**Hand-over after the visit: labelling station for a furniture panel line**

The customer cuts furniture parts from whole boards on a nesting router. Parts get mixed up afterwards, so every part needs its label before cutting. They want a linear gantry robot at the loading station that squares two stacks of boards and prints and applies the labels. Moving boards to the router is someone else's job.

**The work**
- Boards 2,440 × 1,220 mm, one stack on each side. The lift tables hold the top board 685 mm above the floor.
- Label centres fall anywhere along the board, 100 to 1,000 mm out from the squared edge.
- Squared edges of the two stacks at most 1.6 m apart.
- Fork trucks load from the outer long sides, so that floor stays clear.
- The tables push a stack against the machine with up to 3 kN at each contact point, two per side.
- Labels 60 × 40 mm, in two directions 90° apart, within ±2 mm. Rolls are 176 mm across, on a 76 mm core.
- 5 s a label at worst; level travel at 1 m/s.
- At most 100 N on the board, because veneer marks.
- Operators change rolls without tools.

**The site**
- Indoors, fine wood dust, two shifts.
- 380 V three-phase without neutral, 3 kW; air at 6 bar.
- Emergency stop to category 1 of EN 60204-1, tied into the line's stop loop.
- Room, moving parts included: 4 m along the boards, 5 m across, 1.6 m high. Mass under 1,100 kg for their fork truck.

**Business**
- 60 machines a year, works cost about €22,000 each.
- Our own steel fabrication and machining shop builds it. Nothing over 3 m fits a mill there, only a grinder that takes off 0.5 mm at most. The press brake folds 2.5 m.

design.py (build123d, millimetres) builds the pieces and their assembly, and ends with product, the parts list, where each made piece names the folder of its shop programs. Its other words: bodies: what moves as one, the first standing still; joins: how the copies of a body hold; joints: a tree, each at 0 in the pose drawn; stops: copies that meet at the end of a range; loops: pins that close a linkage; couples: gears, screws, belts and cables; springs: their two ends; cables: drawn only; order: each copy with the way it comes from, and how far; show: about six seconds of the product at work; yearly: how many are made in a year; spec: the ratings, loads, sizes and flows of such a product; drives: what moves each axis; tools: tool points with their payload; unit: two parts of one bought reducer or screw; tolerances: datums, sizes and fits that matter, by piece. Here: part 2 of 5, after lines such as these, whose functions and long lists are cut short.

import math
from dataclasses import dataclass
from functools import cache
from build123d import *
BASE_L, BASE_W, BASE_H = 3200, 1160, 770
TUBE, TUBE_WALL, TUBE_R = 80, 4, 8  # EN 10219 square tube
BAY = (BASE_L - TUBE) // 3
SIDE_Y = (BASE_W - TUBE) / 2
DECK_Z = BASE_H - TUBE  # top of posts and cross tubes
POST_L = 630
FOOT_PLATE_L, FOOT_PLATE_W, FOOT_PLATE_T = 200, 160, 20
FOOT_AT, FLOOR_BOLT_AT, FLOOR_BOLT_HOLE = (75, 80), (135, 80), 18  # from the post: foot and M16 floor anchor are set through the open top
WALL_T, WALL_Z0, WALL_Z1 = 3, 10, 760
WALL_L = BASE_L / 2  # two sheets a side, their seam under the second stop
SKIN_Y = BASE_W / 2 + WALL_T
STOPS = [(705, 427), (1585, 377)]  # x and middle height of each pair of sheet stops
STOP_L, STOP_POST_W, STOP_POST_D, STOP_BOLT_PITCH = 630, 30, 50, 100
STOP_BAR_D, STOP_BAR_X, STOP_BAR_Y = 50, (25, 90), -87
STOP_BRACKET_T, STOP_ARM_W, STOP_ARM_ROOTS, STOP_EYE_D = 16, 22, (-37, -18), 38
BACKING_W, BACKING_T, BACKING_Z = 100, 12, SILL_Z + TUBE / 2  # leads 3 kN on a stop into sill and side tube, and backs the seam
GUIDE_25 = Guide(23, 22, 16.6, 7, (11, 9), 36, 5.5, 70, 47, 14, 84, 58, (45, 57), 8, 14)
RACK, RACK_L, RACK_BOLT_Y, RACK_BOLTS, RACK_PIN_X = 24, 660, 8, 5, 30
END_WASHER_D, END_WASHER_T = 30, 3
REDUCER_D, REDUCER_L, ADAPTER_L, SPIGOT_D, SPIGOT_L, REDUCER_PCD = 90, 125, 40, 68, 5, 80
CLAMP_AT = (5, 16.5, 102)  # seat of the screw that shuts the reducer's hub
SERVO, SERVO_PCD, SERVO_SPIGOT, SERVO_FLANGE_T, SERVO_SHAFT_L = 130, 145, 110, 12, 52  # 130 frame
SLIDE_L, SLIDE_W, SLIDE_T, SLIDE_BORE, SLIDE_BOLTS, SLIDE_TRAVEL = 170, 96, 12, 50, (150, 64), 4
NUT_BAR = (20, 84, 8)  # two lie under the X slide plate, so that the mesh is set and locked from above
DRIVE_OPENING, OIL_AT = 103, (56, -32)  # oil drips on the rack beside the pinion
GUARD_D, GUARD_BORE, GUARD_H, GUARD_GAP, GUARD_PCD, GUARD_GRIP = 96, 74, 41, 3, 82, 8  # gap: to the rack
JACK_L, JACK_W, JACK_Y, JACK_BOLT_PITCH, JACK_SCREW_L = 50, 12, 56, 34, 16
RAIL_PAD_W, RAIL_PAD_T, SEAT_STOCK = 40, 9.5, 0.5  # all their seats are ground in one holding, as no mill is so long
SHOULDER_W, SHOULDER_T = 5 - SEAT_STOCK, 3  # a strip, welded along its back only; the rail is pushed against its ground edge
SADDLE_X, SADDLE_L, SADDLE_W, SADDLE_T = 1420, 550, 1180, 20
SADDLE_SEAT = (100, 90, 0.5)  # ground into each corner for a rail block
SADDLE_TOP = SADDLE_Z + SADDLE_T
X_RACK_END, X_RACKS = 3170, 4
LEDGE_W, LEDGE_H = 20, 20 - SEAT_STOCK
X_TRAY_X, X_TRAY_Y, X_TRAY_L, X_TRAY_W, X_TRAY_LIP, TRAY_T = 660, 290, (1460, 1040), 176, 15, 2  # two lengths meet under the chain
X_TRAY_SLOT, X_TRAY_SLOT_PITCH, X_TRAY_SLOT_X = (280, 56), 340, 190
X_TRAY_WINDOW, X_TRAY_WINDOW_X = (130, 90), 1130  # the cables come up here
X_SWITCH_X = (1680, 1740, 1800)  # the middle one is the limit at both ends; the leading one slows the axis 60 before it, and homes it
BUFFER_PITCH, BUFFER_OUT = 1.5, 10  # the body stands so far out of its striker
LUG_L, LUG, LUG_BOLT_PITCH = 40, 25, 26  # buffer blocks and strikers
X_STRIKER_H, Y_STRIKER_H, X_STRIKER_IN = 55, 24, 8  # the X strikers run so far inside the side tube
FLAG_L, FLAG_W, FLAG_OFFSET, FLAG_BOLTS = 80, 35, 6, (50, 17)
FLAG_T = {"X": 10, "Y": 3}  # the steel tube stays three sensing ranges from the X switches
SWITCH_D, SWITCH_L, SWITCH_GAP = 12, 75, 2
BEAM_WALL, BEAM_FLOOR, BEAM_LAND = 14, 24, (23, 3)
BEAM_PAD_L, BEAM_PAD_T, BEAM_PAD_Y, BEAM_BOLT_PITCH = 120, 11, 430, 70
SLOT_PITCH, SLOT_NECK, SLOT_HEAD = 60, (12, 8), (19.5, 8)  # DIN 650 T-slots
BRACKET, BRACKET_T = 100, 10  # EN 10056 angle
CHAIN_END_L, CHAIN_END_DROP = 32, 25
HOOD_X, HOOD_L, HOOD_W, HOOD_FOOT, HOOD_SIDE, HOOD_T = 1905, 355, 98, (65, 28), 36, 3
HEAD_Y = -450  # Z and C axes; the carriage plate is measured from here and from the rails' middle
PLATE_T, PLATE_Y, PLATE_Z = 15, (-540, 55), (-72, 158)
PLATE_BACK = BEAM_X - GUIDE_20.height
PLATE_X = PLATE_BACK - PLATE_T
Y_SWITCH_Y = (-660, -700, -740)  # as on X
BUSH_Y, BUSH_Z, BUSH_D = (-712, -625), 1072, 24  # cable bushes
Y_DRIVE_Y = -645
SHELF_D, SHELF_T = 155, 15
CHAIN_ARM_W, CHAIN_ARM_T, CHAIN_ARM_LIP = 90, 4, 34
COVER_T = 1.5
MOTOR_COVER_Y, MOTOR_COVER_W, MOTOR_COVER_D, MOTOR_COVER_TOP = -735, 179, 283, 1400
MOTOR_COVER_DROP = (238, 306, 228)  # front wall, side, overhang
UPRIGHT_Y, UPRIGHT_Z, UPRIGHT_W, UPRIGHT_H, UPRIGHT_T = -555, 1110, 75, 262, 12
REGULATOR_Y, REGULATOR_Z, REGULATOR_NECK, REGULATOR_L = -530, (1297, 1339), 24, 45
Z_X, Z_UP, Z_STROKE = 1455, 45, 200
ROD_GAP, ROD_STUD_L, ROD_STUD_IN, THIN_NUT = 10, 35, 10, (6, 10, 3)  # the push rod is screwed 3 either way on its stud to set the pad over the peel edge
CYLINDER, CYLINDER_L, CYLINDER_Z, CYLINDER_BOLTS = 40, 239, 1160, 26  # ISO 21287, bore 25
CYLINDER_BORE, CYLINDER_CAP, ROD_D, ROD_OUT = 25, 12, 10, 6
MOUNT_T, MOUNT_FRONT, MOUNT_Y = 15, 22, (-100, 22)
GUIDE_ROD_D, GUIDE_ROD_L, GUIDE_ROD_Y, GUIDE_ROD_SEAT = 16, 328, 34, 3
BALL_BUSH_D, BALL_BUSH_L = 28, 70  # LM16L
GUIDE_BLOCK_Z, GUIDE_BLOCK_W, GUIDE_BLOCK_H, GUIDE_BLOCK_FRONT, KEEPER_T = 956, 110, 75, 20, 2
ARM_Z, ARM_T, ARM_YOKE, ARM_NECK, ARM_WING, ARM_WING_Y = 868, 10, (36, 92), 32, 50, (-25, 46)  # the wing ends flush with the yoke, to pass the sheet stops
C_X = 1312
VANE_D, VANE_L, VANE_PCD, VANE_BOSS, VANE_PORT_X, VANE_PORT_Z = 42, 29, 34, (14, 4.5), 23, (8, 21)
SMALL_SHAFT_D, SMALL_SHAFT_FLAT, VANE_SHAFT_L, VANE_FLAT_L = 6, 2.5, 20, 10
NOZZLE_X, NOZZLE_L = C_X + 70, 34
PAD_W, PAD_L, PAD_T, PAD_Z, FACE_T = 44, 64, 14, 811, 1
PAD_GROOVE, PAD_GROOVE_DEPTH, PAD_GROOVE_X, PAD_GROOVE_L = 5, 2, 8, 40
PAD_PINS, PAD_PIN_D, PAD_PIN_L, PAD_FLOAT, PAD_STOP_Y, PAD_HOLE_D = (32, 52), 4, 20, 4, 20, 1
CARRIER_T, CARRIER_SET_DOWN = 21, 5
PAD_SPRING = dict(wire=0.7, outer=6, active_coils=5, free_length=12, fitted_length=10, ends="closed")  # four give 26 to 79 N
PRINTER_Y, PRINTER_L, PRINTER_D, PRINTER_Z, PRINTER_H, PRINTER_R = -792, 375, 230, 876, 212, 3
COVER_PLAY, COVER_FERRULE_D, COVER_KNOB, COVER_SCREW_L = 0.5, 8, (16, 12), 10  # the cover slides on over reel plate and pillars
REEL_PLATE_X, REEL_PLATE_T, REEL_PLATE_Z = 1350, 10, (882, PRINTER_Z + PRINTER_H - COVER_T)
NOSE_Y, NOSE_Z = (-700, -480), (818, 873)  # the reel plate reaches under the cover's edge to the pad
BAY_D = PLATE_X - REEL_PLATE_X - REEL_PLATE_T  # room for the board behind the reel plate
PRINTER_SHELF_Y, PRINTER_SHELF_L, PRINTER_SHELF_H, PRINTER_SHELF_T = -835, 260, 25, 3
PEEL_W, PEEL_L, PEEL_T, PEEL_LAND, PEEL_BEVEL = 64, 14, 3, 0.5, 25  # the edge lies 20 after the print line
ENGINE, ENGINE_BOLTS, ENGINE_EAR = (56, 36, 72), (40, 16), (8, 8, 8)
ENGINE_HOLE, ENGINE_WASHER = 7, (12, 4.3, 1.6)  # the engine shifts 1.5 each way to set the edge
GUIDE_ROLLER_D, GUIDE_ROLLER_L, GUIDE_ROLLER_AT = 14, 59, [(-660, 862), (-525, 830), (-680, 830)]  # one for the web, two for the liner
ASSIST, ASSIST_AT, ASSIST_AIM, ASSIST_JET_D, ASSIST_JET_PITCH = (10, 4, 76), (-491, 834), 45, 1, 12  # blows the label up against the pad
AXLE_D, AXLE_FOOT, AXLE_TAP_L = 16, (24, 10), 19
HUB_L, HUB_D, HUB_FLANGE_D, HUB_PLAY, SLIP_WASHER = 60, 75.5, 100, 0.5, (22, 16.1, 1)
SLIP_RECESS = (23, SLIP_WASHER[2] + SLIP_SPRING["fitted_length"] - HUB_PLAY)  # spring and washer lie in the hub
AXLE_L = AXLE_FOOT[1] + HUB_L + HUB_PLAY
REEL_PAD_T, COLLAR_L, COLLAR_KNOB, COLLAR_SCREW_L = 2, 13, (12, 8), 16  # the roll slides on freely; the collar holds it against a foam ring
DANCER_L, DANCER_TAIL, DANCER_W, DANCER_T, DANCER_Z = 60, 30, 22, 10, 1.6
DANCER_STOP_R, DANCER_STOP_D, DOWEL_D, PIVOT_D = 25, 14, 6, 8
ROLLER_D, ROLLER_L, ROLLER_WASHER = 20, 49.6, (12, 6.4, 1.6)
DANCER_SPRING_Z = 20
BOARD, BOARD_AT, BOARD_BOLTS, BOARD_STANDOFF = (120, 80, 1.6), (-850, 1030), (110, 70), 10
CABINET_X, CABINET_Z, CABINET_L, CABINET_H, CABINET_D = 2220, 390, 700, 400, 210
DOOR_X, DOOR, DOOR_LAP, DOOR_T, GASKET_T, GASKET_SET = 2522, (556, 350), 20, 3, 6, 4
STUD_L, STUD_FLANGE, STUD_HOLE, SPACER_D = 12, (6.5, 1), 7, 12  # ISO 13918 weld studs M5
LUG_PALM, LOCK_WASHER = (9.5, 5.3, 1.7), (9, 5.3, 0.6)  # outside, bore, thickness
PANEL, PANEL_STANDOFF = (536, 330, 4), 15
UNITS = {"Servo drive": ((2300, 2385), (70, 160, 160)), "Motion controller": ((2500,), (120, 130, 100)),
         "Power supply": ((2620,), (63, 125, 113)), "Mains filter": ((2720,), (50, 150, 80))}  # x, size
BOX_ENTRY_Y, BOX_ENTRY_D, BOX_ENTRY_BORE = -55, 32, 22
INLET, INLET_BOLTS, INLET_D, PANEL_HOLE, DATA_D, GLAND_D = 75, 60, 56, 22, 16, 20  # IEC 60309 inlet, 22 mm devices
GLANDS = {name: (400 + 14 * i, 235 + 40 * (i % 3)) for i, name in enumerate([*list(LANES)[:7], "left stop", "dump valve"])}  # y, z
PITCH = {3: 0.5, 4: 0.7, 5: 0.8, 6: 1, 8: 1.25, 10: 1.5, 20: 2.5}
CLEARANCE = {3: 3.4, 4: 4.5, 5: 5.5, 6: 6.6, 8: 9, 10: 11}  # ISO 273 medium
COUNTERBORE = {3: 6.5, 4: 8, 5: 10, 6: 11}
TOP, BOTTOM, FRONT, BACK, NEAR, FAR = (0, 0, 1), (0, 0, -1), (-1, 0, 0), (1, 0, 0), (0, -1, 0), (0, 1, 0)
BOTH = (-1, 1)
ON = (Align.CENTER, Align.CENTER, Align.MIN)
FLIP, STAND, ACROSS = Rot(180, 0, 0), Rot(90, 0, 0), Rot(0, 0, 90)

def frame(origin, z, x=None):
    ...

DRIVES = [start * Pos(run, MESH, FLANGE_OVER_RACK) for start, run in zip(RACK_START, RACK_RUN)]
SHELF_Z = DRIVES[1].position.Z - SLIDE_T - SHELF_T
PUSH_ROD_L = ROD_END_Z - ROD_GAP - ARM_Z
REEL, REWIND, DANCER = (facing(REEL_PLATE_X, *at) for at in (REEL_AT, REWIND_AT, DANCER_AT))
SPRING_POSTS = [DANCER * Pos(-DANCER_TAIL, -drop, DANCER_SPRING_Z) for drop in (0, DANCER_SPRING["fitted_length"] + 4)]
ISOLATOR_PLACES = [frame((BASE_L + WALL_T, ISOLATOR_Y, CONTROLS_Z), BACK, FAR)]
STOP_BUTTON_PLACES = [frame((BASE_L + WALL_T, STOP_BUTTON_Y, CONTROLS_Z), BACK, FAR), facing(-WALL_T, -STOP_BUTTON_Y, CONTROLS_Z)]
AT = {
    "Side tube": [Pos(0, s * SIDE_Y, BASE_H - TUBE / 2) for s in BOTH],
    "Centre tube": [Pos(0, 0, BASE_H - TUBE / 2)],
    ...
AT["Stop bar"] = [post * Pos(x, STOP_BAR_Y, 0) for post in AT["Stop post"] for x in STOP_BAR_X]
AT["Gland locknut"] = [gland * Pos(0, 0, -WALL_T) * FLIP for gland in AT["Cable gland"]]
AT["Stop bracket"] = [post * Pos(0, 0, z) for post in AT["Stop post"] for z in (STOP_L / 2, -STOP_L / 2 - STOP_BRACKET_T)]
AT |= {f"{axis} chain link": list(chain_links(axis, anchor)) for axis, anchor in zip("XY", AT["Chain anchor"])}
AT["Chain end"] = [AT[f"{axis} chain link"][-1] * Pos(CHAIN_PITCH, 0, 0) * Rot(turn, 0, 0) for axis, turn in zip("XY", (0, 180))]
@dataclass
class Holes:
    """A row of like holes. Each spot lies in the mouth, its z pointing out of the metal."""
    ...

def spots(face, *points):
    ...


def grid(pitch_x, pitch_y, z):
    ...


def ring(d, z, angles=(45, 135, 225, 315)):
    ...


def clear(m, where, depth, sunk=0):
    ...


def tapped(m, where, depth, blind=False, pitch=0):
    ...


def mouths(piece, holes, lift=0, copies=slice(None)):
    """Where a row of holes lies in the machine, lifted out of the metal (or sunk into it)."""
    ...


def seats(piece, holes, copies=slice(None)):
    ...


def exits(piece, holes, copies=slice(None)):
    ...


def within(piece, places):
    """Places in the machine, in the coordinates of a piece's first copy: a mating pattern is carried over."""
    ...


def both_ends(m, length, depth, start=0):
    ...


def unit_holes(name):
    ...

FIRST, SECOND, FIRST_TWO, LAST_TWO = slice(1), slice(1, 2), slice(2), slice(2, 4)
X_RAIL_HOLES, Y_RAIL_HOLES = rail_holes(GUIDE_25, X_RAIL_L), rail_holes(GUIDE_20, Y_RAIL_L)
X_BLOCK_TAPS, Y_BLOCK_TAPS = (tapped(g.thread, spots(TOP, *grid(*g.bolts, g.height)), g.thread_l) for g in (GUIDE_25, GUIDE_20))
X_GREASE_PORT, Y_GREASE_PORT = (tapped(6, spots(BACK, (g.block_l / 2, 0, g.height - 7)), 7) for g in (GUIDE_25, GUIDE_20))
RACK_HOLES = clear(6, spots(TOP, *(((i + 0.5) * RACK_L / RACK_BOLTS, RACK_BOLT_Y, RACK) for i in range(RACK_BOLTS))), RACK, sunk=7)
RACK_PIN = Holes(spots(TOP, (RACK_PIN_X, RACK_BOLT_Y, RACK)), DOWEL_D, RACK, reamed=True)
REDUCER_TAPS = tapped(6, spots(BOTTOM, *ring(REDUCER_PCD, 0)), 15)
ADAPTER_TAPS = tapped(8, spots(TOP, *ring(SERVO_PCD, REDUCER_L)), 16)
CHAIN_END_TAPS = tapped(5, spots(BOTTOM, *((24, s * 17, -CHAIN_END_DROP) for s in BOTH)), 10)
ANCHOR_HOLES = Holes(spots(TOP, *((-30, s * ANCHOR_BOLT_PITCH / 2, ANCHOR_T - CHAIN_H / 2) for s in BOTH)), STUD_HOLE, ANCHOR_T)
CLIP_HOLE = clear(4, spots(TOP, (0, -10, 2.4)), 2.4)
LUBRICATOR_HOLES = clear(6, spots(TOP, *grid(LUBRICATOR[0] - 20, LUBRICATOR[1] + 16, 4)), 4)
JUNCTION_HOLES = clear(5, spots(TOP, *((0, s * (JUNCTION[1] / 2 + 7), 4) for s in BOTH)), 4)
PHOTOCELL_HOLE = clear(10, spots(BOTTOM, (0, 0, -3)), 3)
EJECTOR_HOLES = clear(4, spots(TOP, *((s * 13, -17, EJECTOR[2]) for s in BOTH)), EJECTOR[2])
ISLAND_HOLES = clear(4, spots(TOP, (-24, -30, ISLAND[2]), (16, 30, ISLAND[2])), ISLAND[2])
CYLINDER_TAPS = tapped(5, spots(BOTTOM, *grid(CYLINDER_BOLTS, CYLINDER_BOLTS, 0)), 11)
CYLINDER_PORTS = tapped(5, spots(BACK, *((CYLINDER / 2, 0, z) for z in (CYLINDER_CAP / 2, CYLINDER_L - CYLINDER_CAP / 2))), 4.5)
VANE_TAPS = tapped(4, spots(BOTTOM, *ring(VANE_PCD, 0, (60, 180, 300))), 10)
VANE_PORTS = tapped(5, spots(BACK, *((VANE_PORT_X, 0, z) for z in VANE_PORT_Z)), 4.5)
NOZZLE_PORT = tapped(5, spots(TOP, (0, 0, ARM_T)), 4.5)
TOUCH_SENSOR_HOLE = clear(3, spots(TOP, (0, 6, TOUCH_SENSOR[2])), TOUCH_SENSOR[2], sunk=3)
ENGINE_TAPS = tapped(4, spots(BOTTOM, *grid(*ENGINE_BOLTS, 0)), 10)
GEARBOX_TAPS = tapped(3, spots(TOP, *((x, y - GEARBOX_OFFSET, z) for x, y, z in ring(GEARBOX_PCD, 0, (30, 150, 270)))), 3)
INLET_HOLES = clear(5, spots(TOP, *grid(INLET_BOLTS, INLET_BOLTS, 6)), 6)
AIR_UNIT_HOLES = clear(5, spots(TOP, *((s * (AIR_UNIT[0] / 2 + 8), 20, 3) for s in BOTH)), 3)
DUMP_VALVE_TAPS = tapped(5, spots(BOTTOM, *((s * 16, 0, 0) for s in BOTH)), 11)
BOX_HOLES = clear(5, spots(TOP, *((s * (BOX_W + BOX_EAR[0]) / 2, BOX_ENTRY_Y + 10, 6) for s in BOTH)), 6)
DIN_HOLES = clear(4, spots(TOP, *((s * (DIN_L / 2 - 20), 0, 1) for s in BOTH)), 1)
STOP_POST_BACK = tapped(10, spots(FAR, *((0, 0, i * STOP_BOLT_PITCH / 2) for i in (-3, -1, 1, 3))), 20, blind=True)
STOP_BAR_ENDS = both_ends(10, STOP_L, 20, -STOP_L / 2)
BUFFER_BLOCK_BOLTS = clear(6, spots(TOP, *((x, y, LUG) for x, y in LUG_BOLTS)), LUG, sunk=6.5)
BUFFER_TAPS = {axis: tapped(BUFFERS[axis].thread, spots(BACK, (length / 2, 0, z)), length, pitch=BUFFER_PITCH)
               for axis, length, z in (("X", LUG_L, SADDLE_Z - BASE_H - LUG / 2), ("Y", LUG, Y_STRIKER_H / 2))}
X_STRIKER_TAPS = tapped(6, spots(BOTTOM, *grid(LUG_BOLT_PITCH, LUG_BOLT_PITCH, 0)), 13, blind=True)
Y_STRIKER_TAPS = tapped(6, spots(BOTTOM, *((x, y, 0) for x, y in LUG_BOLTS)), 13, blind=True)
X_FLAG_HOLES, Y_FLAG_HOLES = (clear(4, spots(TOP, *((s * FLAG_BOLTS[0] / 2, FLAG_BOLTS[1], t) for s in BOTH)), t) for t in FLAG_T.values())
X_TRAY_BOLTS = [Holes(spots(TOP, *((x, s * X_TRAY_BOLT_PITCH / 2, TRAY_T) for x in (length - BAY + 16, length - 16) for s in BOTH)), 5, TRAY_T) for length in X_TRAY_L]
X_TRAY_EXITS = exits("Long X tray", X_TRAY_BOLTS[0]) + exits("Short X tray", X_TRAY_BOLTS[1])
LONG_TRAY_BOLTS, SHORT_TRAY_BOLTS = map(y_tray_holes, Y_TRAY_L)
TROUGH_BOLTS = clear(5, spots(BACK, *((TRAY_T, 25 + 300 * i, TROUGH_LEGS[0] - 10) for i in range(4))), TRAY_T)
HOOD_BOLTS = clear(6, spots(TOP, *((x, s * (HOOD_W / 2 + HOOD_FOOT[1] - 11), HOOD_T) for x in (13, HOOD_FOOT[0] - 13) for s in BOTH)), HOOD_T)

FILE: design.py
BEAM_PAD_BOLTS = clear(10, spots(BOTTOM, *grid(SLOT_PITCH, BEAM_BOLT_PITCH, 0)), BEAM_PAD_T)
BRACKET_FOOT = clear(10, spots(TOP, *((70, s * 30, BRACKET_T) for s in BOTH)), BRACKET_T)
BRACKET_BACK = clear(10, spots(BACK, *((BRACKET_T, s * 30, 70) for s in BOTH)), BRACKET_T)
BRACKET_PIN = Holes(spots(TOP, (50, 0, BRACKET_T)), DOWEL_D, BRACKET_T, reamed=True)
SLIDE_SEATS = [[drive * spot for spot in spots(TOP, *grid(*SLIDE_BOLTS, z))] for drive, z in zip(DRIVES, (SADDLE_T, 0))]
GUARD_BOLTS = clear(4, spots(BOTTOM, *ring(GUARD_PCD, -GUARD_GRIP, (0, 180))), GUARD_GRIP)
JACK_BOLTS = clear(5, spots(TOP, *((s * JACK_BOLT_PITCH / 2, 0, SLIDE_T) for s in BOTH)), SLIDE_T)
JACK_SEATS = [place * FLIP for place in exits("Jack block", JACK_BOLTS, FIRST)] + seats("Jack block", JACK_BOLTS, SECOND)
SLIDE_EXITS, JACK_EXITS = ([place * Pos(0, 0, -SLIDE_T) for place in row] for row in (SLIDE_SEATS[1], JACK_SEATS))
X_SWITCH_TAPS = tapped(SWITCH_D, spots(TOP, *((x - SADDLE_X, 0, SADDLE_T) for x in X_SWITCH_X)), SADDLE_T, pitch=1)
Y_SWITCH_TAPS = tapped(SWITCH_D, spots(FRONT, *((0, y - HEAD_Y, -FLAG_OFFSET) for y in Y_SWITCH_Y)), PLATE_T, pitch=1)
SHELF_TAPS = tapped(6, spots(FRONT, *((0, y, SHELF_T / 2) for y in (-72, -24, 24, 72))), 14, blind=True)
SHELF_PINS = Holes(spots(FRONT, *((0, s * 48, SHELF_T / 2) for s in BOTH)), DOWEL_D, 11, blind=True, reamed=True)
SHELF_BACK_TAPS = tapped(5, spots(BACK, *((SHELF_D, s * 35, SHELF_T / 2) for s in BOTH)), 11, blind=True)
CHAIN_ARM_L = PLATE_X + MOTOR_COVER_D - PLATE_BACK - SHELF_D
CHAIN_ARM_H = AT["Chain end"][1].position.Z - CHAIN_END_DROP - SHELF_Z
HOOD_H = AT["Chain end"][0].position.Z + CHAIN_END_DROP + HOOD_T - SADDLE_TOP
OIL_HOLE = Holes(spots(TOP, (*OIL_AT, 0)), 4.2, SLIDE_T)
MOTOR_COVER_FRONT = clear(4, spots(FRONT, *((-COVER_T, y, 9 - MOTOR_COVER_DROP[0]) for y in (25, MOTOR_COVER_W - 25))), COVER_T)
MOTOR_COVER_BACK = clear(4, spots(BACK, *((MOTOR_COVER_D + COVER_T, Y_DRIVE_Y - MOTOR_COVER_Y + s * 30, 11 - MOTOR_COVER_DROP[2]) for s in BOTH)), COVER_T)
UPRIGHT_BOLTS = clear(6, spots(FRONT, *((0, y, 15) for y in (15, UPRIGHT_W - 15))), UPRIGHT_T, sunk=6.5)
MOUNT_BACK = PLATE_X - UPRIGHT_T - Z_X
MOUNT_TAPS = tapped(6, spots(BACK, *((MOUNT_BACK, y, MOUNT_T / 2) for y in (-90, -55))), 15, blind=True)
GUIDE_BLOCK_D = PLATE_X - Z_X + GUIDE_BLOCK_FRONT
GUIDE_BLOCK_BOLTS = clear(6, spots(FRONT, *((-GUIDE_BLOCK_FRONT, s * 13, z) for s in BOTH for z in (15, GUIDE_BLOCK_H - 15))), GUIDE_BLOCK_D, sunk=20)
KEEPER_BOLTS = clear(4, spots(TOP, *((26, s * GUIDE_ROD_Y, KEEPER_T) for s in BOTH)), KEEPER_T)
GUIDE_ROD_TAP = tapped(6, spots(BOTTOM, (0, 0, 0)), 16, blind=True)
PUSH_ROD_ENDS = both_ends(6, PUSH_ROD_L, 20)
CARRIER_SET = Holes(spots(BACK, (PAD_W / 2, 0, CARRIER_T - CARRIER_SET_DOWN)), 4, PAD_W / 2 - 2, PITCH[4], sink=(4.5, 8))
PAD_STOP_TAPS = tapped(6, spots(TOP, *((0, s * PAD_STOP_Y, CARRIER_T) for s in BOTH)), CARRIER_T)
TOUCH_SENSOR_TAP = tapped(3, within("Pad carrier", exits("Touch sensor", TOUCH_SENSOR_HOLE)), 7, blind=True)
ACTUATOR_BOLTS = clear(4, within("Pad arm", mouths("C actuator body", VANE_TAPS, ARM_T)), ARM_T, sunk=4.5)
PAD_PIN_TAPS = tapped(3, spots(TOP, *grid(*PAD_PINS, PAD_T)), 8, blind=True)
PAD_PORT = tapped(5, spots(FRONT, (-PAD_W / 2, 0, PAD_T / 2)), 13, blind=True)
PRINTER_COVER_BOLTS = Holes([frame((REEL_PLATE_X + REEL_PLATE_T / 2 - PLATE_X, s * PRINTER_L / 2, 70), (0, s, 0)) for s in BOTH], COVER_FERRULE_D, COVER_T)
PRINTER_SHELF_FRONT = clear(5, spots(BACK, *((PRINTER_SHELF_T, y, 17) for y in (-115, 0, 115))), PRINTER_SHELF_T)
PRINTER_SHELF_BACK = clear(5, spots(FRONT, *((BAY_D - PRINTER_SHELF_T, y, 17) for y in (-115, 0, 115))), PRINTER_SHELF_T)
PILLAR_ENDS = both_ends(6, BAY_D, 14)
PILLAR_SEATS = [*mouths("Pillar", PILLAR_ENDS, PLATE_T)[0::2], *mouths("Pillar", PILLAR_ENDS, REEL_PLATE_T)[1::2]]
PEEL_BOLTS = clear(3, spots(TOP, *((s * (PEEL_W - ENGINE_EAR[2]) / 2, ENGINE_EAR[0] / 2, PEEL_T) for s in BOTH)), PEEL_T)
PEEL_TAPS = tapped(3, within("Print engine", exits("Peel plate", PEEL_BOLTS)), 6.5)
ASSIST_ENDS = both_ends(5, ASSIST[2], 8)
ASSIST_SET = tapped(4, within("Reel plate", spots(BOTTOM, (REEL_PLATE_X + REEL_PLATE_T / 2, ASSIST_AT[0], NOSE_Z[0]))), ASSIST_AT[1] - NOSE_Z[0] - 4)
AXLE_ENDS = both_ends(8, AXLE_L, AXLE_TAP_L)
END_WASHER_HOLE = clear(8, spots(TOP, (0, 0, END_WASHER_T)), END_WASHER_T)
SPINDLE_SET = tapped(4, spots(FAR, (0, AXLE_FOOT[0] / 2, AXLE_FOOT[1] / 2)), AXLE_FOOT[0] / 2 - 2)
BOARD_HOLES = Holes(spots(TOP, *grid(*BOARD_BOLTS, BOARD[2])), 3.2, BOARD[2])
DOOR_BOLTS = Holes(spots(TOP, *((i * (DOOR[0] + DOOR_LAP) / 6, s * (DOOR[1] + DOOR_LAP) / 2, DOOR_T) for i in (-3, -1, 1, 3) for s in BOTH),
                         *((s * (DOOR[0] + DOOR_LAP) / 2, 0, DOOR_T) for s in BOTH)), STUD_HOLE, DOOR_T)
COVER_SEATS = mouths("Cabinet cover", DOOR_BOLTS, -DOOR_T - GASKET_SET)
WALL_EXITS = exits("Mains inlet", INLET_HOLES) + exits("Filter regulator", AIR_UNIT_HOLES)
PANEL_BOLTS = clear(6, spots(TOP, *grid(PANEL[0] - 24, PANEL[1] - 20, PANEL[2])), PANEL[2])
ROD_PLACES = [(0, s * GUIDE_ROD_Y) for s in BOTH]


def drive_holes(piece, axis, thickness):
    """Holes for a slide plate and its jack block, and the way for the oil line."""
    slide = tapped(8, within(piece, SLIDE_EXITS), thickness) if axis else clear(8, within(piece, SLIDE_SEATS[0]), thickness)
    return [slide, tapped(5, within(piece, JACK_EXITS[2 * axis:2 * axis + 2]), 10, blind=True),
            clear(8, within(piece, [mouths("Slide plate", OIL_HOLE, -SLIDE_T if axis else thickness)[axis]]), thickness)]


def box_holes(wall, boxes):
    """Screw holes and cable entries for the switch boxes on a wall."""
    return [clear(5, within(wall, [box * spot * Pos(0, 0, -BOX_HOLES.depth) for box in boxes for spot in BOX_HOLES.spots]), WALL_T),
            Holes(within(wall, [box * Pos(0, BOX_ENTRY_Y, 0) for box in boxes]), BOX_ENTRY_D + 1, WALL_T)]


HOLES = {
    "Centre tube": [tapped(4, within("Centre tube", exits("X flag", X_FLAG_HOLES)), TUBE_WALL)],
    "Tray bearer": [tapped(4, within("Tray bearer", [Pos(-BAY, 0, 0) * place for place in X_TRAY_EXITS[2:6]]), TUBE_WALL)],
    "Foot plate": [tapped(20, spots(TOP, (*FOOT_AT, FOOT_PLATE_T)), FOOT_PLATE_T), Holes(spots(TOP, (*FLOOR_BOLT_AT, FOOT_PLATE_T)), FLOOR_BOLT_HOLE, FOOT_PLATE_T)],
    "Rail pad": [tapped(6, within("Rail pad", exits("X rail", X_RAIL_HOLES, FIRST)), RAIL_PAD_T)],
    "Rack ledge": [tapped(6, within("Rack ledge", exits("Rack", RACK_HOLES, slice(X_RACKS))), LEDGE_H),
                   Holes(within("Rack ledge", exits("Rack", RACK_PIN, slice(X_RACKS))), DOWEL_D, LEDGE_H, reamed=True)],
    "Buffer pedestal": [tapped(6, within("Buffer pedestal", exits("Buffer block", BUFFER_BLOCK_BOLTS, FIRST)), 14, blind=True)],
    "Stop wall": [clear(10, within("Stop wall", mouths("Stop post", STOP_POST_BACK, WALL_T, FIRST_TWO)), WALL_T)],
    "Stop backing": [Holes(spots(FAR, *((0, BACKING_T / 2, z + spot.position.Z - BACKING_Z) for _, z in STOPS for spot in STOP_POST_BACK.spots)), 12, BACKING_T)],
    "End wall": box_holes("End wall", STOP_BUTTON_PLACES[1:]),
    "Switch wall": box_holes("Switch wall", ISOLATOR_PLACES + STOP_BUTTON_PLACES[:1]),
    "Cabinet wall": [clear(5, within("Cabinet wall", WALL_EXITS + mouths("Dump valve", DUMP_VALVE_TAPS, WALL_T)), WALL_T),
                     Holes(within("Cabinet wall", COVER_SEATS), 5, WALL_T),
                     Holes(within("Cabinet wall", AT["Mains inlet"]), INLET_D + 1, WALL_T),
                     Holes(within("Cabinet wall", AT["Filter regulator"]), PANEL_HOLE + 0.3, WALL_T),
                     Holes(within("Cabinet wall", AT["Data socket"] + AT["Stop loop socket"]), DATA_D + 0.3, WALL_T)],
    "Stop post": [STOP_POST_BACK],
    "Stop bar": [STOP_BAR_ENDS],
    "Stop bracket": [clear(10, spots(TOP, *((x, STOP_BAR_Y, STOP_BRACKET_T) for x in STOP_BAR_X)), STOP_BRACKET_T)],
    "Short X tray": [X_TRAY_BOLTS[1]],
    "Long X tray": [X_TRAY_BOLTS[0]],
    "Buffer block": [BUFFER_BLOCK_BOLTS],
    "X striker": [X_STRIKER_TAPS, BUFFER_TAPS["X"]],
    "Y striker": [Y_STRIKER_TAPS, BUFFER_TAPS["Y"]],
    "X flag": [X_FLAG_HOLES],
    "Y flag": [Y_FLAG_HOLES],
    "Cabinet shell": [clear(6, within("Cabinet shell", mouths("Electrical panel", PANEL_BOLTS, -PANEL[2] - PANEL_STANDOFF)), WALL_T)],
    "Cabinet gland plate": [Holes(within("Cabinet gland plate", AT["Cable gland"][:len(GLANDS)]), GLAND_D + 0.3, WALL_T)],
    "Cabinet end plate": [Holes(within("Cabinet end plate", AT["Cable gland"][len(GLANDS):]), GLAND_D + 0.3, WALL_T)],
    "Cabinet gasket": [Holes([spot * Pos(0, 0, GASKET_T - DOOR_T) for spot in DOOR_BOLTS.spots], SPACER_D, GASKET_T)],
    "Cabinet cover": [DOOR_BOLTS],
    "Electrical panel": [PANEL_BOLTS,
                         tapped(4, within("Electrical panel", [place for name in UNITS for place in exits(name, unit_holes(name))] + exits("DIN rail", DIN_HOLES)), PANEL[2])],
    "Saddle": [clear(8, within("Saddle", mouths("X rail block", X_BLOCK_TAPS, SADDLE_T - SADDLE_SEAT[2])), SADDLE_T),
               clear(10, within("Saddle", [place * FLIP for place in mouths("Beam pad", BEAM_PAD_BOLTS)]), SADDLE_T),
               clear(6, within("Saddle", mouths("X striker", X_STRIKER_TAPS, SADDLE_T)), SADDLE_T),
               tapped(10, within("Saddle", exits("Beam bracket", BRACKET_FOOT)), SADDLE_T),
               Holes(within("Saddle", exits("Beam bracket", BRACKET_PIN)), DOWEL_D, SADDLE_T, reamed=True),
               tapped(6, within("Saddle", exits("Chain hood", HOOD_BOLTS) + exits("Lubricator", LUBRICATOR_HOLES)), 12, blind=True),
               tapped(5, within("Saddle", exits("Junction box", JUNCTION_HOLES)), 10, blind=True),
               X_SWITCH_TAPS, *drive_holes("Saddle", 0, SADDLE_T)],
    "Chain hood": [HOOD_BOLTS, clear(5, within("Chain hood", mouths("Chain end", CHAIN_END_TAPS, HOOD_T, FIRST)), HOOD_T)],
    "Beam pad": [BEAM_PAD_BOLTS],
    "Beam bracket": [BRACKET_FOOT, BRACKET_BACK, BRACKET_PIN],
    "Beam": [tapped(5, within("Beam", exits("Y rail", Y_RAIL_HOLES) + exits("Cable trough", TROUGH_BOLTS)), BEAM_WALL),
             tapped(6, within("Beam", exits("Rack", RACK_HOLES, slice(X_RACKS, None))), 15, blind=True),
             Holes(within("Beam", exits("Rack", RACK_PIN, slice(X_RACKS, None))), DOWEL_D, 11, blind=True, reamed=True),
             tapped(5, within("Beam", exits("Long Y tray", LONG_TRAY_BOLTS) + exits("Short Y tray", SHORT_TRAY_BOLTS)), 10, blind=True),
             tapped(6, within("Beam", exits("Buffer block", BUFFER_BLOCK_BOLTS, LAST_TWO)), BEAM_WALL),
             tapped(4, within("Beam", exits("Y flag", Y_FLAG_HOLES) + exits("Cable clip", CLIP_HOLE)), 9, blind=True),
             tapped(10, within("Beam", exits("Beam bracket", BRACKET_BACK)), BEAM_WALL)],
    "Long Y tray": [LONG_TRAY_BOLTS],
    "Short Y tray": [SHORT_TRAY_BOLTS],
    "Cable trough": [TROUGH_BOLTS],
    "Slide plate": [clear(6, spots(TOP, *ring(REDUCER_PCD, 0)), SLIDE_T), tapped(4, spots(TOP, *ring(GUARD_PCD, 0, (0, 180))), SLIDE_T), OIL_HOLE],
    "Jack block": [JACK_BOLTS, tapped(6, spots(FAR, (0, JACK_W / 2, SLIDE_T / 2)), JACK_W)],
    "Nut bar": [tapped(8, spots(TOP, *((0, s * SLIDE_BOLTS[1] / 2, 0) for s in BOTH)), NUT_BAR[2])],
    "End washer": [END_WASHER_HOLE],
    "Carriage plate": [clear(5, within("Carriage plate", mouths("Y rail block", Y_BLOCK_TAPS, PLATE_T)), PLATE_T, sunk=8),
                       clear(6, within("Carriage plate", mouths("Motor shelf", SHELF_TAPS, PLATE_T) + mouths("Y striker", Y_STRIKER_TAPS, PLATE_T)), PLATE_T, sunk=6.5),
                       clear(6, within("Carriage plate", mouths("Cylinder mount", MOUNT_TAPS, UPRIGHT_T + PLATE_T) + PILLAR_SEATS[:2]), PLATE_T),
                       Holes(within("Carriage plate", mouths("Motor shelf", SHELF_PINS, PLATE_T)), DOWEL_D, PLATE_T, reamed=True),
                       Holes(within("Carriage plate", AT["Cable bush"]), BUSH_D, PLATE_T),
                       tapped(6, within("Carriage plate", exits("Upright", UPRIGHT_BOLTS) + exits("Guide block", GUIDE_BLOCK_BOLTS)), PLATE_T),
                       tapped(5, within("Carriage plate", exits("Printer shelf", PRINTER_SHELF_BACK)), PLATE_T),
                       tapped(4, within("Carriage plate", exits("Motor cover", MOTOR_COVER_FRONT)), 9, blind=True),
                       tapped(3, within("Carriage plate", mouths("Head board", BOARD_HOLES, -BOARD[2] - BOARD_STANDOFF)), 8, blind=True),
                       Y_SWITCH_TAPS],
    "Motor shelf": [SHELF_TAPS, SHELF_PINS, SHELF_BACK_TAPS, *drive_holes("Motor shelf", 1, SHELF_T)],
    "Chain arm": [clear(5, within("Chain arm", mouths("Motor shelf", SHELF_BACK_TAPS, CHAIN_ARM_T) + mouths("Chain end", CHAIN_END_TAPS, CHAIN_ARM_T, SECOND)), CHAIN_ARM_T),
                  Holes(spots(BACK, (CHAIN_ARM_T, 0, SHELF_T + SLIDE_T / 2)), 8, CHAIN_ARM_T),  # a key reaches the jack screw
                  tapped(4, within("Chain arm", exits("Motor cover", MOTOR_COVER_BACK)), CHAIN_ARM_T)],
    "Motor cover": [MOTOR_COVER_FRONT, MOTOR_COVER_BACK],
    "Upright": [UPRIGHT_BOLTS, clear(6, within("Upright", mouths("Cylinder mount", MOUNT_TAPS, UPRIGHT_T)), UPRIGHT_T),
                Holes(within("Upright", AT["Regulator nut"]), REGULATOR_NECK + 0.5, UPRIGHT_T),
                tapped(4, within("Upright", exits("Vacuum ejector", EJECTOR_HOLES) + exits("Valve island", ISLAND_HOLES)), UPRIGHT_T)],
    "Cylinder mount": [MOUNT_TAPS, clear(5, spots(TOP, *grid(CYLINDER_BOLTS, CYLINDER_BOLTS, MOUNT_T)), MOUNT_T),
                       Holes(spots(TOP, (0, 0, MOUNT_T)), ROD_D + 3, MOUNT_T), Holes(spots(TOP, (0, -GUIDE_ROD_Y, MOUNT_T)), GUIDE_ROD_D + 4, MOUNT_T)],
    "Guide block": [GUIDE_BLOCK_BOLTS, Holes(spots(TOP, (0, 0, GUIDE_BLOCK_H)), ROD_D + 3, GUIDE_BLOCK_H),
                    Holes(spots(TOP, *((x, y, GUIDE_BLOCK_H) for x, y in ROD_PLACES)), GUIDE_ROD_D + 4, GUIDE_BLOCK_H, sink=(BALL_BUSH_D, BALL_BUSH_L)),
                    tapped(4, within("Guide block", exits("Bush keeper", KEEPER_BOLTS)), 9, blind=True)],
    "Bush keeper": [KEEPER_BOLTS, Holes(spots(TOP, *((x, y, KEEPER_T) for x, y in [*ROD_PLACES, (0, 0)])), GUIDE_ROD_D + 4, KEEPER_T)],
    "Guide rod": [GUIDE_ROD_TAP],
    "Push rod": [PUSH_ROD_ENDS],
    "Pad arm": [Holes(spots(TOP, *((x, y, 0) for x, y in ROD_PLACES)), CLEARANCE[6], ARM_T, sink=(GUIDE_ROD_D + 0.25, GUIDE_ROD_SEAT)),
                clear(6, spots(TOP, (0, 0, 0)), ARM_T),
                Holes(within("Pad arm", AT["C actuator body"]), VANE_BOSS[0], ARM_T, reamed=True),
                tapped(10, spots(TOP, (NOZZLE_X - Z_X, 0, 0)), ARM_T, pitch=1)],
    "Pad carrier": [Holes(spots(TOP, (0, 0, CARRIER_T)), SMALL_SHAFT_D, CARRIER_T, reamed=True),
                    Holes(spots(TOP, *grid(*PAD_PINS, CARRIER_T)), PAD_PIN_D + 0.2, CARRIER_T, sink=(COUNTERBORE[4], CARRIER_T + PAD_SPRING["fitted_length"] - PAD_PIN_L)),
                    PAD_STOP_TAPS, CARRIER_SET],
    "Vacuum pad": [PAD_PIN_TAPS, PAD_PORT, Holes(spots(BOTTOM, (-PAD_GROOVE_X, 0, 0)), 3, PAD_T / 2, blind=True)],
    "Printer cover": [PRINTER_COVER_BOLTS],
    "Printer shelf": [PRINTER_SHELF_FRONT, PRINTER_SHELF_BACK],
    "Pillar": [PILLAR_ENDS],
    "Reel plate": [clear(6, within("Reel plate", PILLAR_SEATS[2:]), REEL_PLATE_T),
                   clear(8, within("Reel plate", [REEL]), REEL_PLATE_T),
                   Holes(within("Reel plate", mouths("Print engine", ENGINE_TAPS, REEL_PLATE_T)), ENGINE_HOLE, REEL_PLATE_T),
                   clear(3, within("Reel plate", mouths("Rewind motor", GEARBOX_TAPS, REEL_PLATE_T)), REEL_PLATE_T, sunk=4.5),
                   Holes(within("Reel plate", [REWIND]), 12.5, REEL_PLATE_T), Holes(within("Reel plate", AT["Print engine"]), 16, REEL_PLATE_T),
                   Holes(within("Reel plate", AT["Assist throttle"]), ASSIST[0] + 0.2, REEL_PLATE_T), ASSIST_SET,
                   Holes(within("Reel plate", [AT["Dancer stop pin"][0] * Pos(0, 0, REEL_PLATE_T)]), DOWEL_D, REEL_PLATE_T, reamed=True),
                   tapped(6, within("Reel plate", [DANCER, *AT["Roller washer"][1:]]), REEL_PLATE_T),
                   tapped(5, within("Reel plate", exits("Printer shelf", PRINTER_SHELF_FRONT)), REEL_PLATE_T),
                   tapped(4, within("Reel plate", [SPRING_POSTS[1] * Pos(0, 0, -DANCER_SPRING_Z)]), REEL_PLATE_T),
                   tapped(5, within("Reel plate", mouths("Printer cover", PRINTER_COVER_BOLTS, -COVER_T - COVER_PLAY)), 10, blind=True)],
    "Peel plate": [PEEL_BOLTS],
    "Reel axle": [AXLE_ENDS],
    **dict.fromkeys(("Reel hub", "Rewind drum"), [Holes(spots(TOP, (0, 0, HUB_L)), AXLE_D, HUB_L, sink=SLIP_RECESS, reamed=True)]),
    "Rewind spindle": [Holes(spots(BOTTOM, (0, 0, 0)), SMALL_SHAFT_D, 12, blind=True, reamed=True),
                       tapped(8, spots(TOP, (0, 0, AXLE_L)), AXLE_TAP_L, blind=True), SPINDLE_SET],
    "Dancer arm": [Holes(spots(TOP, (0, 0, DANCER_T)), PIVOT_D, DANCER_T, reamed=True),
                   Holes(spots(TOP, (DANCER_STOP_R, 0, DANCER_T)), DANCER_STOP_D, DANCER_T),
                   tapped(6, spots(TOP, (DANCER_L, 0, DANCER_T)), DANCER_T), tapped(4, spots(TOP, (-DANCER_TAIL, 0, DANCER_T)), DANCER_T)],
    "Dancer roller": [Holes(spots(TOP, (0, 0, ROLLER_L)), PIVOT_D + 0.2, ROLLER_L)],
    "Guide roller": [Holes(spots(TOP, (0, 0, GUIDE_ROLLER_L)), PIVOT_D + 0.2, GUIDE_ROLLER_L)],
    "Reel collar": [tapped(4, spots(FAR, (0, HUB_FLANGE_D / 2, COLLAR_L / 2)), (HUB_FLANGE_D - HUB_D) / 2)],
    "Assist tube": [ASSIST_ENDS, Holes(spots(BACK, *((ASSIST[0] / 2, 0, REEL_PLATE_X + REEL_PLATE_T - C_X + i * ASSIST_JET_PITCH) for i in (-1, 0, 1))), ASSIST_JET_D, 3.5)],
    "Head board": [BOARD_HOLES],
}

# ---------------------------------------------------------------- fasteners: standard, thread, length, seats
CAP, BUTTON, SET = "ISO4762", "ISO7380", "ISO4026"
SCREWS = {
    "Stop post screw": (CAP, 10, 30, mouths("Stop post", STOP_POST_BACK, WALL_T + BACKING_T)),
    "Stop bar screw": (CAP, 10, 35, mouths("Stop bar", STOP_BAR_ENDS, STOP_BRACKET_T)),

    "X tray screw": (BUTTON, 4, 8, [place * Pos(0, 0, TRAY_T) for place in X_TRAY_EXITS]),
    "X rail screw": (CAP, 6, 20, seats("X rail", X_RAIL_HOLES)),
    "Y rail screw": (CAP, 5, 20, seats("Y rail", Y_RAIL_HOLES)),
    "Rack screw": (CAP, 6, 30, seats("Rack", RACK_HOLES)),
    "Buffer block screw": (CAP, 6, 30, seats("Buffer block", BUFFER_BLOCK_BOLTS)),
    "X flag screw": (BUTTON, 4, 16, seats("X flag", X_FLAG_HOLES)),
    "Y flag screw": (BUTTON, 4, 10, seats("Y flag", Y_FLAG_HOLES)),
    "Chain end screw": (BUTTON, 5, 12, mouths("Chain end", CHAIN_END_TAPS, HOOD_T, FIRST) + mouths("Chain end", CHAIN_END_TAPS, CHAIN_ARM_T, SECOND)),
    "Panel screw": (BUTTON, 6, 12, seats("Electrical panel", PANEL_BOLTS)),
    "Switchgear screw": (BUTTON, 4, 8, [place for name in UNITS for place in seats(name, unit_holes(name))] + seats("DIN rail", DIN_HOLES)),
    "Inlet screw": (BUTTON, 5, 16, seats("Mains inlet", INLET_HOLES)),
    "Air unit screw": (BUTTON, 5, 12, seats("Filter regulator", AIR_UNIT_HOLES)),
    "Dump valve screw": (BUTTON, 5, 12, mouths("Dump valve", DUMP_VALVE_TAPS, WALL_T)),
    "Switch box screw": (BUTTON, 5, 16, seats("Isolator box", BOX_HOLES) + seats("Stop button box", BOX_HOLES)),
    "Saddle screw": (CAP, 8, 30, mouths("X rail block", X_BLOCK_TAPS, SADDLE_T - SADDLE_SEAT[2])),
    "X striker screw": (CAP, 6, 30, mouths("X striker", X_STRIKER_TAPS, SADDLE_T)),
    "Hood screw": (CAP, 6, 12, seats("Chain hood", HOOD_BOLTS)),
    "Lubricator screw": (CAP, 6, 12, seats("Lubricator", LUBRICATOR_HOLES)),
    "Junction box screw": (CAP, 5, 12, seats("Junction box", JUNCTION_HOLES)),
    "Beam bolt": (CAP, 10, 45, mouths("Beam pad", BEAM_PAD_BOLTS, SADDLE_T)),
    "Bracket bolt": (CAP, 10, 25, seats("Beam bracket", BRACKET_FOOT) + seats("Beam bracket", BRACKET_BACK)),
    "Y tray screw": (BUTTON, 5, 12, seats("Long Y tray", LONG_TRAY_BOLTS) + seats("Short Y tray", SHORT_TRAY_BOLTS)),
    "Trough screw": (BUTTON, 5, 12, seats("Cable trough", TROUGH_BOLTS)),
    "Clip screw": (BUTTON, 4, 10, seats("Cable clip", CLIP_HOLE)),
    "Photocell bolt": (CAP, 10, 16, seats("Photocell", PHOTOCELL_HOLE)),
    "Nut bar screw": (CAP, 8, 40, SLIDE_SEATS[0]),
    "Slide plate screw": (CAP, 8, 25, SLIDE_SEATS[1]),
    "Jack block screw": (CAP, 5, 20, JACK_SEATS),
    "Jack screw": (SET, 6, JACK_SCREW_L, AT["Jack screw"]),
    "Reducer screw": (CAP, 6, 25, mouths("Reducer housing", REDUCER_TAPS, SLIDE_T)),
    "Guard screw": (CAP, 4, 16, seats("Pinion guard", GUARD_BOLTS)),
    "Motor screw": (CAP, 8, 25, mouths("Reducer housing", ADAPTER_TAPS, SERVO_FLANGE_T)),
    "Hub clamp screw": (CAP, 5, 16, [drive * frame(CLAMP_AT, BACK) for drive in DRIVES]),
    "End screw": (BUTTON, 8, 20, seats("End washer", END_WASHER_HOLE)),
    "Carriage screw": (CAP, 5, 12, seats("Carriage plate", HOLES["Carriage plate"][0])),
    "Shelf screw": (CAP, 6, 20, seats("Carriage plate", HOLES["Carriage plate"][1])[:4]),
    "Y striker screw": (CAP, 6, 20, seats("Carriage plate", HOLES["Carriage plate"][1])[4:]),
    "Chain arm screw": (CAP, 5, 12, mouths("Motor shelf", SHELF_BACK_TAPS, CHAIN_ARM_T)),
    "Motor cover screw": (BUTTON, 4, 8, seats("Motor cover", MOTOR_COVER_FRONT) + seats("Motor cover", MOTOR_COVER_BACK)),
    "Upright screw": (CAP, 6, 20, seats("Upright", UPRIGHT_BOLTS)),
    "Mount screw": (CAP, 6, 40, mouths("Cylinder mount", MOUNT_TAPS, UPRIGHT_T + PLATE_T)),
    "Cylinder screw": (CAP, 5, 25, mouths("Z cylinder body", CYLINDER_TAPS, MOUNT_T)),
    "Ejector screw": (CAP, 4, 30, seats("Vacuum ejector", EJECTOR_HOLES)),
    "Island screw": (CAP, 4, 60, seats("Valve island", ISLAND_HOLES)),
    "Guide block screw": (CAP, 6, 50, seats("Guide block", GUIDE_BLOCK_BOLTS)),
    "Keeper screw": (BUTTON, 4, 8, seats("Bush keeper", KEEPER_BOLTS)),
    "Rod screw": (CAP, 6, 20, spots(BOTTOM, *((Z_X, HEAD_Y + s * GUIDE_ROD_Y, ARM_Z - ARM_T) for s in (-1, 1, 0)))),
    "Push rod stud": (SET, 6, ROD_STUD_L, AT["Push rod stud"]),
    "Actuator screw": (CAP, 4, 12, seats("Pad arm", ACTUATOR_BOLTS)),
    "Pad stop screw": (CAP, 6, 12, [place * FLIP for place in exits("Pad carrier", PAD_STOP_TAPS)]),
    "Touch sensor screw": (CAP, 3, 8, seats("Touch sensor", TOUCH_SENSOR_HOLE)),
    "Carrier set screw": (SET, 4, 12, mouths("Pad carrier", CARRIER_SET, SMALL_SHAFT_FLAT + 12 - PAD_W / 2)),
    "Spindle set screw": (SET, 4, 8, mouths("Rewind spindle", SPINDLE_SET, SMALL_SHAFT_FLAT + 8 - AXLE_FOOT[0] / 2)),
    "Assist set screw": (SET, 4, 12, mouths("Reel plate", ASSIST_SET, 12 + NOSE_Z[0] + ASSIST[0] / 2 - ASSIST_AT[1])),
    "Assist plug": (BUTTON, 5, 6, mouths("Assist tube", ASSIST_ENDS)[1:]),
    "Printer shelf screw": (CAP, 5, 12, seats("Printer shelf", PRINTER_SHELF_BACK) + seats("Printer shelf", PRINTER_SHELF_FRONT)),
    "Pillar back screw": (CAP, 6, 25, PILLAR_SEATS[:2]),
    "Pillar front screw": (CAP, 6, 20, PILLAR_SEATS[2:]),
    "Engine screw": (CAP, 4, 20, mouths("Print engine", ENGINE_TAPS, REEL_PLATE_T + ENGINE_WASHER[2])),
    "Peel plate screw": (CAP, 3, 8, seats("Peel plate", PEEL_BOLTS)),
    "Axle screw": (CAP, 8, 25, mouths("Reel axle", AXLE_ENDS, REEL_PLATE_T)[:1]),
    "Rewind motor screw": (CAP, 3, 8, seats("Reel plate", HOLES["Reel plate"][3])),
    "Dancer spring screw": (CAP, 4, 25, [SPRING_POSTS[0] * Pos(0, 0, 6)]),
    "Spring anchor screw": (CAP, 4, 35, [SPRING_POSTS[1] * Pos(0, 0, 6)]),
    "Board screw": (CAP, 3, 6, seats("Head board", BOARD_HOLES)),
}
AT |= {name: row[3] for name, row in SCREWS.items()}
AT |= {
    **{f"{axis} buffer{part}": mouths(f"{axis} striker", BUFFER_TAPS[axis], out) for axis in "XY" for part, out in (("", BUFFER_OUT), (" rod", BUFFER_OUT), (" nut", 0))},
    "Grease nipple": mouths("X rail block", X_GREASE_PORT),
    "Long grease pipe": mouths("Y rail block", Y_GREASE_PORT, copies=FIRST_TWO),
    "Short grease pipe": mouths("Y rail block", Y_GREASE_PORT, copies=LAST_TWO),
    "Rack dowel": mouths("Rack", RACK_PIN, -RACK - 10),
    "Dowel": mouths("Beam bracket", BRACKET_PIN, -20) + mouths("Motor shelf", SHELF_PINS, -10),
    "Slot nut": mouths("Beam pad", BEAM_PAD_BOLTS, -BEAM_PAD_T - SLOT_NECK[1]) + mouths("Photocell", PHOTOCELL_HOLE, -3 - SLOT_NECK[1]),
    "Switch nut": mouths("Saddle", X_SWITCH_TAPS) + mouths("Carriage plate", Y_SWITCH_TAPS),
    "Panel standoff": mouths("Cabinet shell", HOLES["Cabinet shell"][0]),
    "Standoff nut": [place * FLIP for place in exits("Cabinet shell", HOLES["Cabinet shell"][0])],
    "Board standoff": mouths("Head board", BOARD_HOLES, -BOARD[2] - BOARD_STANDOFF),
    "Earth lug": [stud * Pos(0, 0, STUD_FLANGE[1]) for stud in AT["Earth stud"]],
    "Earth lock washer": [stud * Pos(0, 0, STUD_FLANGE[1] + LUG_PALM[2]) for stud in AT["Earth stud"]],
    "Earth nut": [stud * Pos(0, 0, STUD_FLANGE[1] + LUG_PALM[2] + LOCK_WASHER[2]) for stud in AT["Earth stud"]],
    "Cover stud": [seat * Pos(0, 0, -WALL_T) for seat in COVER_SEATS],
    "Cover spacer": COVER_SEATS,
    "Printer cover screw": seats("Printer cover", PRINTER_COVER_BOLTS),
    "Engine washer": mouths("Print engine", ENGINE_TAPS, REEL_PLATE_T),
    "Cover nut": seats("Cabinet cover", DOOR_BOLTS),
    "Anchor stud": exits("Chain anchor", ANCHOR_HOLES),
    "Anchor nut": seats("Chain anchor", ANCHOR_HOLES),
    "Wall nut": [place * Pos(0, 0, -WALL_T) * FLIP for place in WALL_EXITS + exits("Isolator box", BOX_HOLES) + exits("Stop button box", BOX_HOLES)],
    "Flow control": [frame(mouth.position, BACK, FAR) for mouth in mouths("Z cylinder body", CYLINDER_PORTS) + mouths("C actuator body", VANE_PORTS)],
    "Air fitting": mouths("Dust nozzle", NOZZLE_PORT) + mouths("Vacuum pad", PAD_PORT),
    **dict.fromkeys(("Pad pin", "Pad spring"), mouths("Vacuum pad", PAD_PIN_TAPS)),
}


# ---------------------------------------------------------------- features that many pieces share
def hole_cutter(row):
    """One hole of a row: counterbore, bore, and for a blind one the tap drill with its point."""
    r, core, (sink_d, sunk) = row.d / 2, row.drill_d / 2, row.sink
    outline = [(0, 0), *([(sink_d / 2, 0), (sink_d / 2, -sunk)] if sunk else []), (r, -sunk), (r, -row.depth)]
    if row.drill_depth > row.depth:
        outline += [(core, -row.depth), (core, -row.drill_depth)]
    return turned(*outline, (0, -row.drill_depth - row.blind * 0.6 * core))


def drill(*rows):
    for row in rows:
        cutter = hole_cutter(row)
        with Locations(*row.spots):
            add(cutter, mode=Mode.SUBTRACT)


def turned(*outline):
    """A body of revolution about z from (radius, z) points."""
    with BuildPart() as body:
        with BuildSketch(Plane.XZ):
            Polygon(*outline, align=None)
        revolve(axis=Axis.Z)
    return body.part


def disc(d, z0, z1, mode=Mode.ADD):
    with Locations((0, 0, z0)):
        Cylinder(d / 2, z1 - z0, align=ON, mode=mode)


def block(x, y, z, mode=Mode.ADD):
    """A box between two values of each coordinate."""
    with Locations((x[0], y[0], z[0])):
        Box(x[1] - x[0], y[1] - y[0], z[1] - z[0], align=Align.MIN, mode=mode)


def about(size):
    return -size / 2, size / 2


def hexagon(flats, z0, z1):
    with BuildPart() as prism:
        with BuildSketch(Plane.XY.offset(z0)):
            RegularPolygon(flats / 2, 6, major_radius=False)
        extrude(amount=z1 - z0)
    return prism.part


def folded(t, *middle, radius=0):
    """Section of a bent sheet along its middle line; the inner radius is one thickness unless given."""
    with BuildSketch() as section:
        with BuildLine():
            FilletPolyline(*middle, radius=(radius or t) + t / 2)
        trace(line_width=t)
    return section.sketch


# ---------------------------------------------------------------- base weldment
def square_tube(length, holes=()):
    with BuildPart() as tube:
        with BuildSketch(Plane.YZ):
            RectangleRounded(TUBE, TUBE, TUBE_R)
            RectangleRounded(TUBE - 2 * TUBE_WALL, TUBE - 2 * TUBE_WALL, TUBE_R - TUBE_WALL, mode=Mode.SUBTRACT)
        extrude(amount=length)
        drill(*holes)
    return tube.part


def make_side_tube():
    return square_tube(BASE_L)


def make_centre_tube():
    return square_tube(BASE_L, HOLES["Centre tube"])


def make_post():
    return square_tube(POST_L)


def make_sill():
    return square_tube(BAY - TUBE)


def make_cross_tube():
    return square_tube(BASE_W - 2 * TUBE)


def make_tray_bearer():
    return square_tube(BASE_W - 2 * TUBE, HOLES["Tray bearer"])


def make_foot_plate():
    with BuildPart() as plate:
        block((-TUBE / 2, FOOT_PLATE_L - TUBE / 2), (-TUBE / 2, FOOT_PLATE_W - TUBE / 2), (0, FOOT_PLATE_T))
        drill(*HOLES["Foot plate"])
    return plate.part


def make_rail_pad():
    """Under the shoulder the bar stays unground."""
    with BuildPart() as pad:
        block(about(BASE_L), about(RAIL_PAD_W), (0, RAIL_PAD_T))
        block(about(BASE_L), (GUIDE_25.rail_w / 2, RAIL_PAD_W / 2), (0, RAIL_PAD_T + SEAT_STOCK))
        drill(*HOLES["Rail pad"])
    return pad.part


def make_rail_shoulder():
    with BuildPart() as strip:
        block(about(BASE_L), (0, SHOULDER_W), (0, SHOULDER_T))
    return strip.part


def make_rack_ledge():
    with BuildPart() as ledge:
        block(about(BASE_L), about(LEDGE_W), (0, LEDGE_H))
        drill(*HOLES["Rack ledge"])
    return ledge.part


def make_buffer_pedestal():
    with BuildPart() as pedestal:
        Box(LUG, LUG_L, TUBE, align=ON)
        drill(*HOLES["Buffer pedestal"])
    return pedestal.part


def make_plain_wall():
    with BuildPart() as wall:
        block((0, WALL_L), (WALL_Z0, WALL_Z1), (0, WALL_T))
    return wall.part


def make_stop_wall():
    with BuildPart() as wall:
        add(make_plain_wall())
        drill(*HOLES["Stop wall"])
    return wall.part


def make_cabinet_wall():
    with BuildPart() as wall:
        add(make_plain_wall())
        with BuildSketch():
            with Locations((DOOR_X - WALL_L, CABINET_Z)):
                RectangleRounded(*DOOR, 6)
        extrude(amount=WALL_T, mode=Mode.SUBTRACT)
        drill(*HOLES["Cabinet wall"])
    return wall.part


def end_wall(holes):
    """Its three ears close the long tubes."""
    with BuildPart() as wall:
        with BuildSketch():
            with Locations((0, WALL_Z0)):
                Rectangle(2 * SKIN_Y, BASE_H - WALL_Z0, align=(Align.CENTER, Align.MIN))
            with Locations(*((s * SIDE_Y / 2, BASE_H) for s in BOTH)):
                RectangleRounded(SIDE_Y - TUBE, 2 * TUBE, 2, mode=Mode.SUBTRACT)
        extrude(amount=WALL_T)
        drill(*holes)
    return wall.part


def make_end_wall():
    return end_wall(HOLES["End wall"])


def make_switch_wall():
    return end_wall(HOLES["Switch wall"])


def make_stop_backing():
    """Drilled for a stop at either height."""
    with BuildPart() as bar:
        Box(BACKING_W, BACKING_T, DECK_Z - BACKING_Z, align=ON)
        drill(*HOLES["Stop backing"])
    return bar.part


# ---------------------------------------------------------------- on the base
def make_stop_post():
    with BuildPart() as post:
        block(about(STOP_POST_W), (-STOP_POST_D, 0), about(STOP_L))
        drill(*HOLES["Stop post"])
    return post.part


def make_stop_bar():
    with BuildPart() as bar:
        Cylinder(STOP_BAR_D / 2, STOP_L)
        drill(*HOLES["Stop bar"])
    return bar.part


def make_stop_bracket():
    with BuildPart() as bracket:
        with BuildSketch():
            with Locations((0, -STOP_POST_D / 2 - 1)):
                RectangleRounded(STOP_POST_W - 4, STOP_POST_D - 2, 4)
            for x, root in zip(STOP_BAR_X, STOP_ARM_ROOTS):
                arm = Vector(x, STOP_BAR_Y - root)
                with Locations(frame((0, root, 0), TOP, arm)):
                    Circle(STOP_ARM_W / 2)
                    Rectangle(arm.length, STOP_ARM_W, align=(Align.MIN, Align.CENTER))
            with Locations(*((x, STOP_BAR_Y) for x in STOP_BAR_X)):
                Circle(STOP_EYE_D / 2)
        extrude(amount=STOP_BRACKET_T)
        drill(*HOLES["Stop bracket"])
    return bracket.part


def x_tray(length, holes):
    side, floor = (X_TRAY_W - TRAY_T) / 2, TRAY_T / 2
    with BuildPart() as tray:
        extrude(Plane.YZ * folded(TRAY_T, (-side, X_TRAY_LIP), (-side, floor), (side, floor), (side, X_TRAY_LIP)), length, BACK)
        with BuildSketch():
            with Locations(*((X_TRAY_SLOT_X + i * X_TRAY_SLOT_PITCH, 0) for i in range(3))):
                SlotOverall(*X_TRAY_SLOT)
        extrude(amount=TRAY_T, mode=Mode.SUBTRACT)
        drill(*holes)
    return tray.part


def make_long_x_tray():
    with BuildPart() as tray:
        add(x_tray(X_TRAY_L[0], HOLES["Long X tray"]))
        with BuildSketch():
            with Locations((X_TRAY_WINDOW_X, 0)):
                RectangleRounded(*X_TRAY_WINDOW, 10)
        extrude(amount=TRAY_T, mode=Mode.SUBTRACT)
    return tray.part


def make_short_x_tray():
    return x_tray(X_TRAY_L[1], HOLES["Short X tray"])


def make_buffer_block():
    with BuildPart() as lug:
        Box(LUG, LUG_L, LUG, align=ON)
        drill(*HOLES["Buffer block"])
    return lug.part


def make_x_striker():
    """Carries a buffer under the saddle."""
    with BuildPart() as lug:
        Box(LUG_L, LUG_L, X_STRIKER_H, align=ON)
        drill(*HOLES["X striker"])
    return lug.part


def make_y_striker():
    """Carries a buffer behind the carriage plate."""
    with BuildPart() as lug:
        Box(LUG, LUG_L, Y_STRIKER_H, align=ON)
        drill(*HOLES["Y striker"])
    return lug.part


def make_x_flag():
    """The switches pass over y = 0, beside the screws."""
    with BuildPart() as flag:
        with Locations((0, FLAG_OFFSET)):
            Box(FLAG_L, FLAG_W, FLAG_T["X"], align=ON)
        drill(X_FLAG_HOLES)
    return flag.part


def make_y_flag():
    with BuildPart() as flag:
        with BuildSketch():
            with Locations((0, FLAG_OFFSET)):
                RectangleRounded(FLAG_L, FLAG_W, 3)
        extrude(amount=FLAG_T["Y"])
        drill(Y_FLAG_HOLES)
    return flag.part


# ---------------------------------------------------------------- cabinet
def make_cabinet_shell():
    side, back = (CABINET_H - WALL_T) / 2, WALL_T / 2
    with BuildPart() as shell:
        extrude(Plane.YZ * folded(WALL_T, (CABINET_D, -side), (back, -side), (back, side), (CABINET_D, side)), CABINET_L, BACK)
        drill(*HOLES["Cabinet shell"])
    return shell.part


def cabinet_end(holes):
    with BuildPart() as plate:
        block((0, CABINET_D), about(CABINET_H), (0, WALL_T))
        fillet(plate.edges().filter_by(Axis.Z).group_by(Axis.X)[0], 2 * WALL_T)
        drill(*holes)
    return plate.part


def make_cabinet_end_plate():
    return cabinet_end(HOLES["Cabinet end plate"])


def make_cabinet_gland_plate():
    return cabinet_end(HOLES["Cabinet gland plate"])


def make_cabinet_gasket():
    with BuildPart() as gasket:
        with BuildSketch():
            RectangleRounded(DOOR[0] + 2 * DOOR_LAP, DOOR[1] + 2 * DOOR_LAP, 10)
            RectangleRounded(*DOOR, 6, mode=Mode.SUBTRACT)
        extrude(amount=GASKET_T)
        drill(*HOLES["Cabinet gasket"])
    return gasket.part
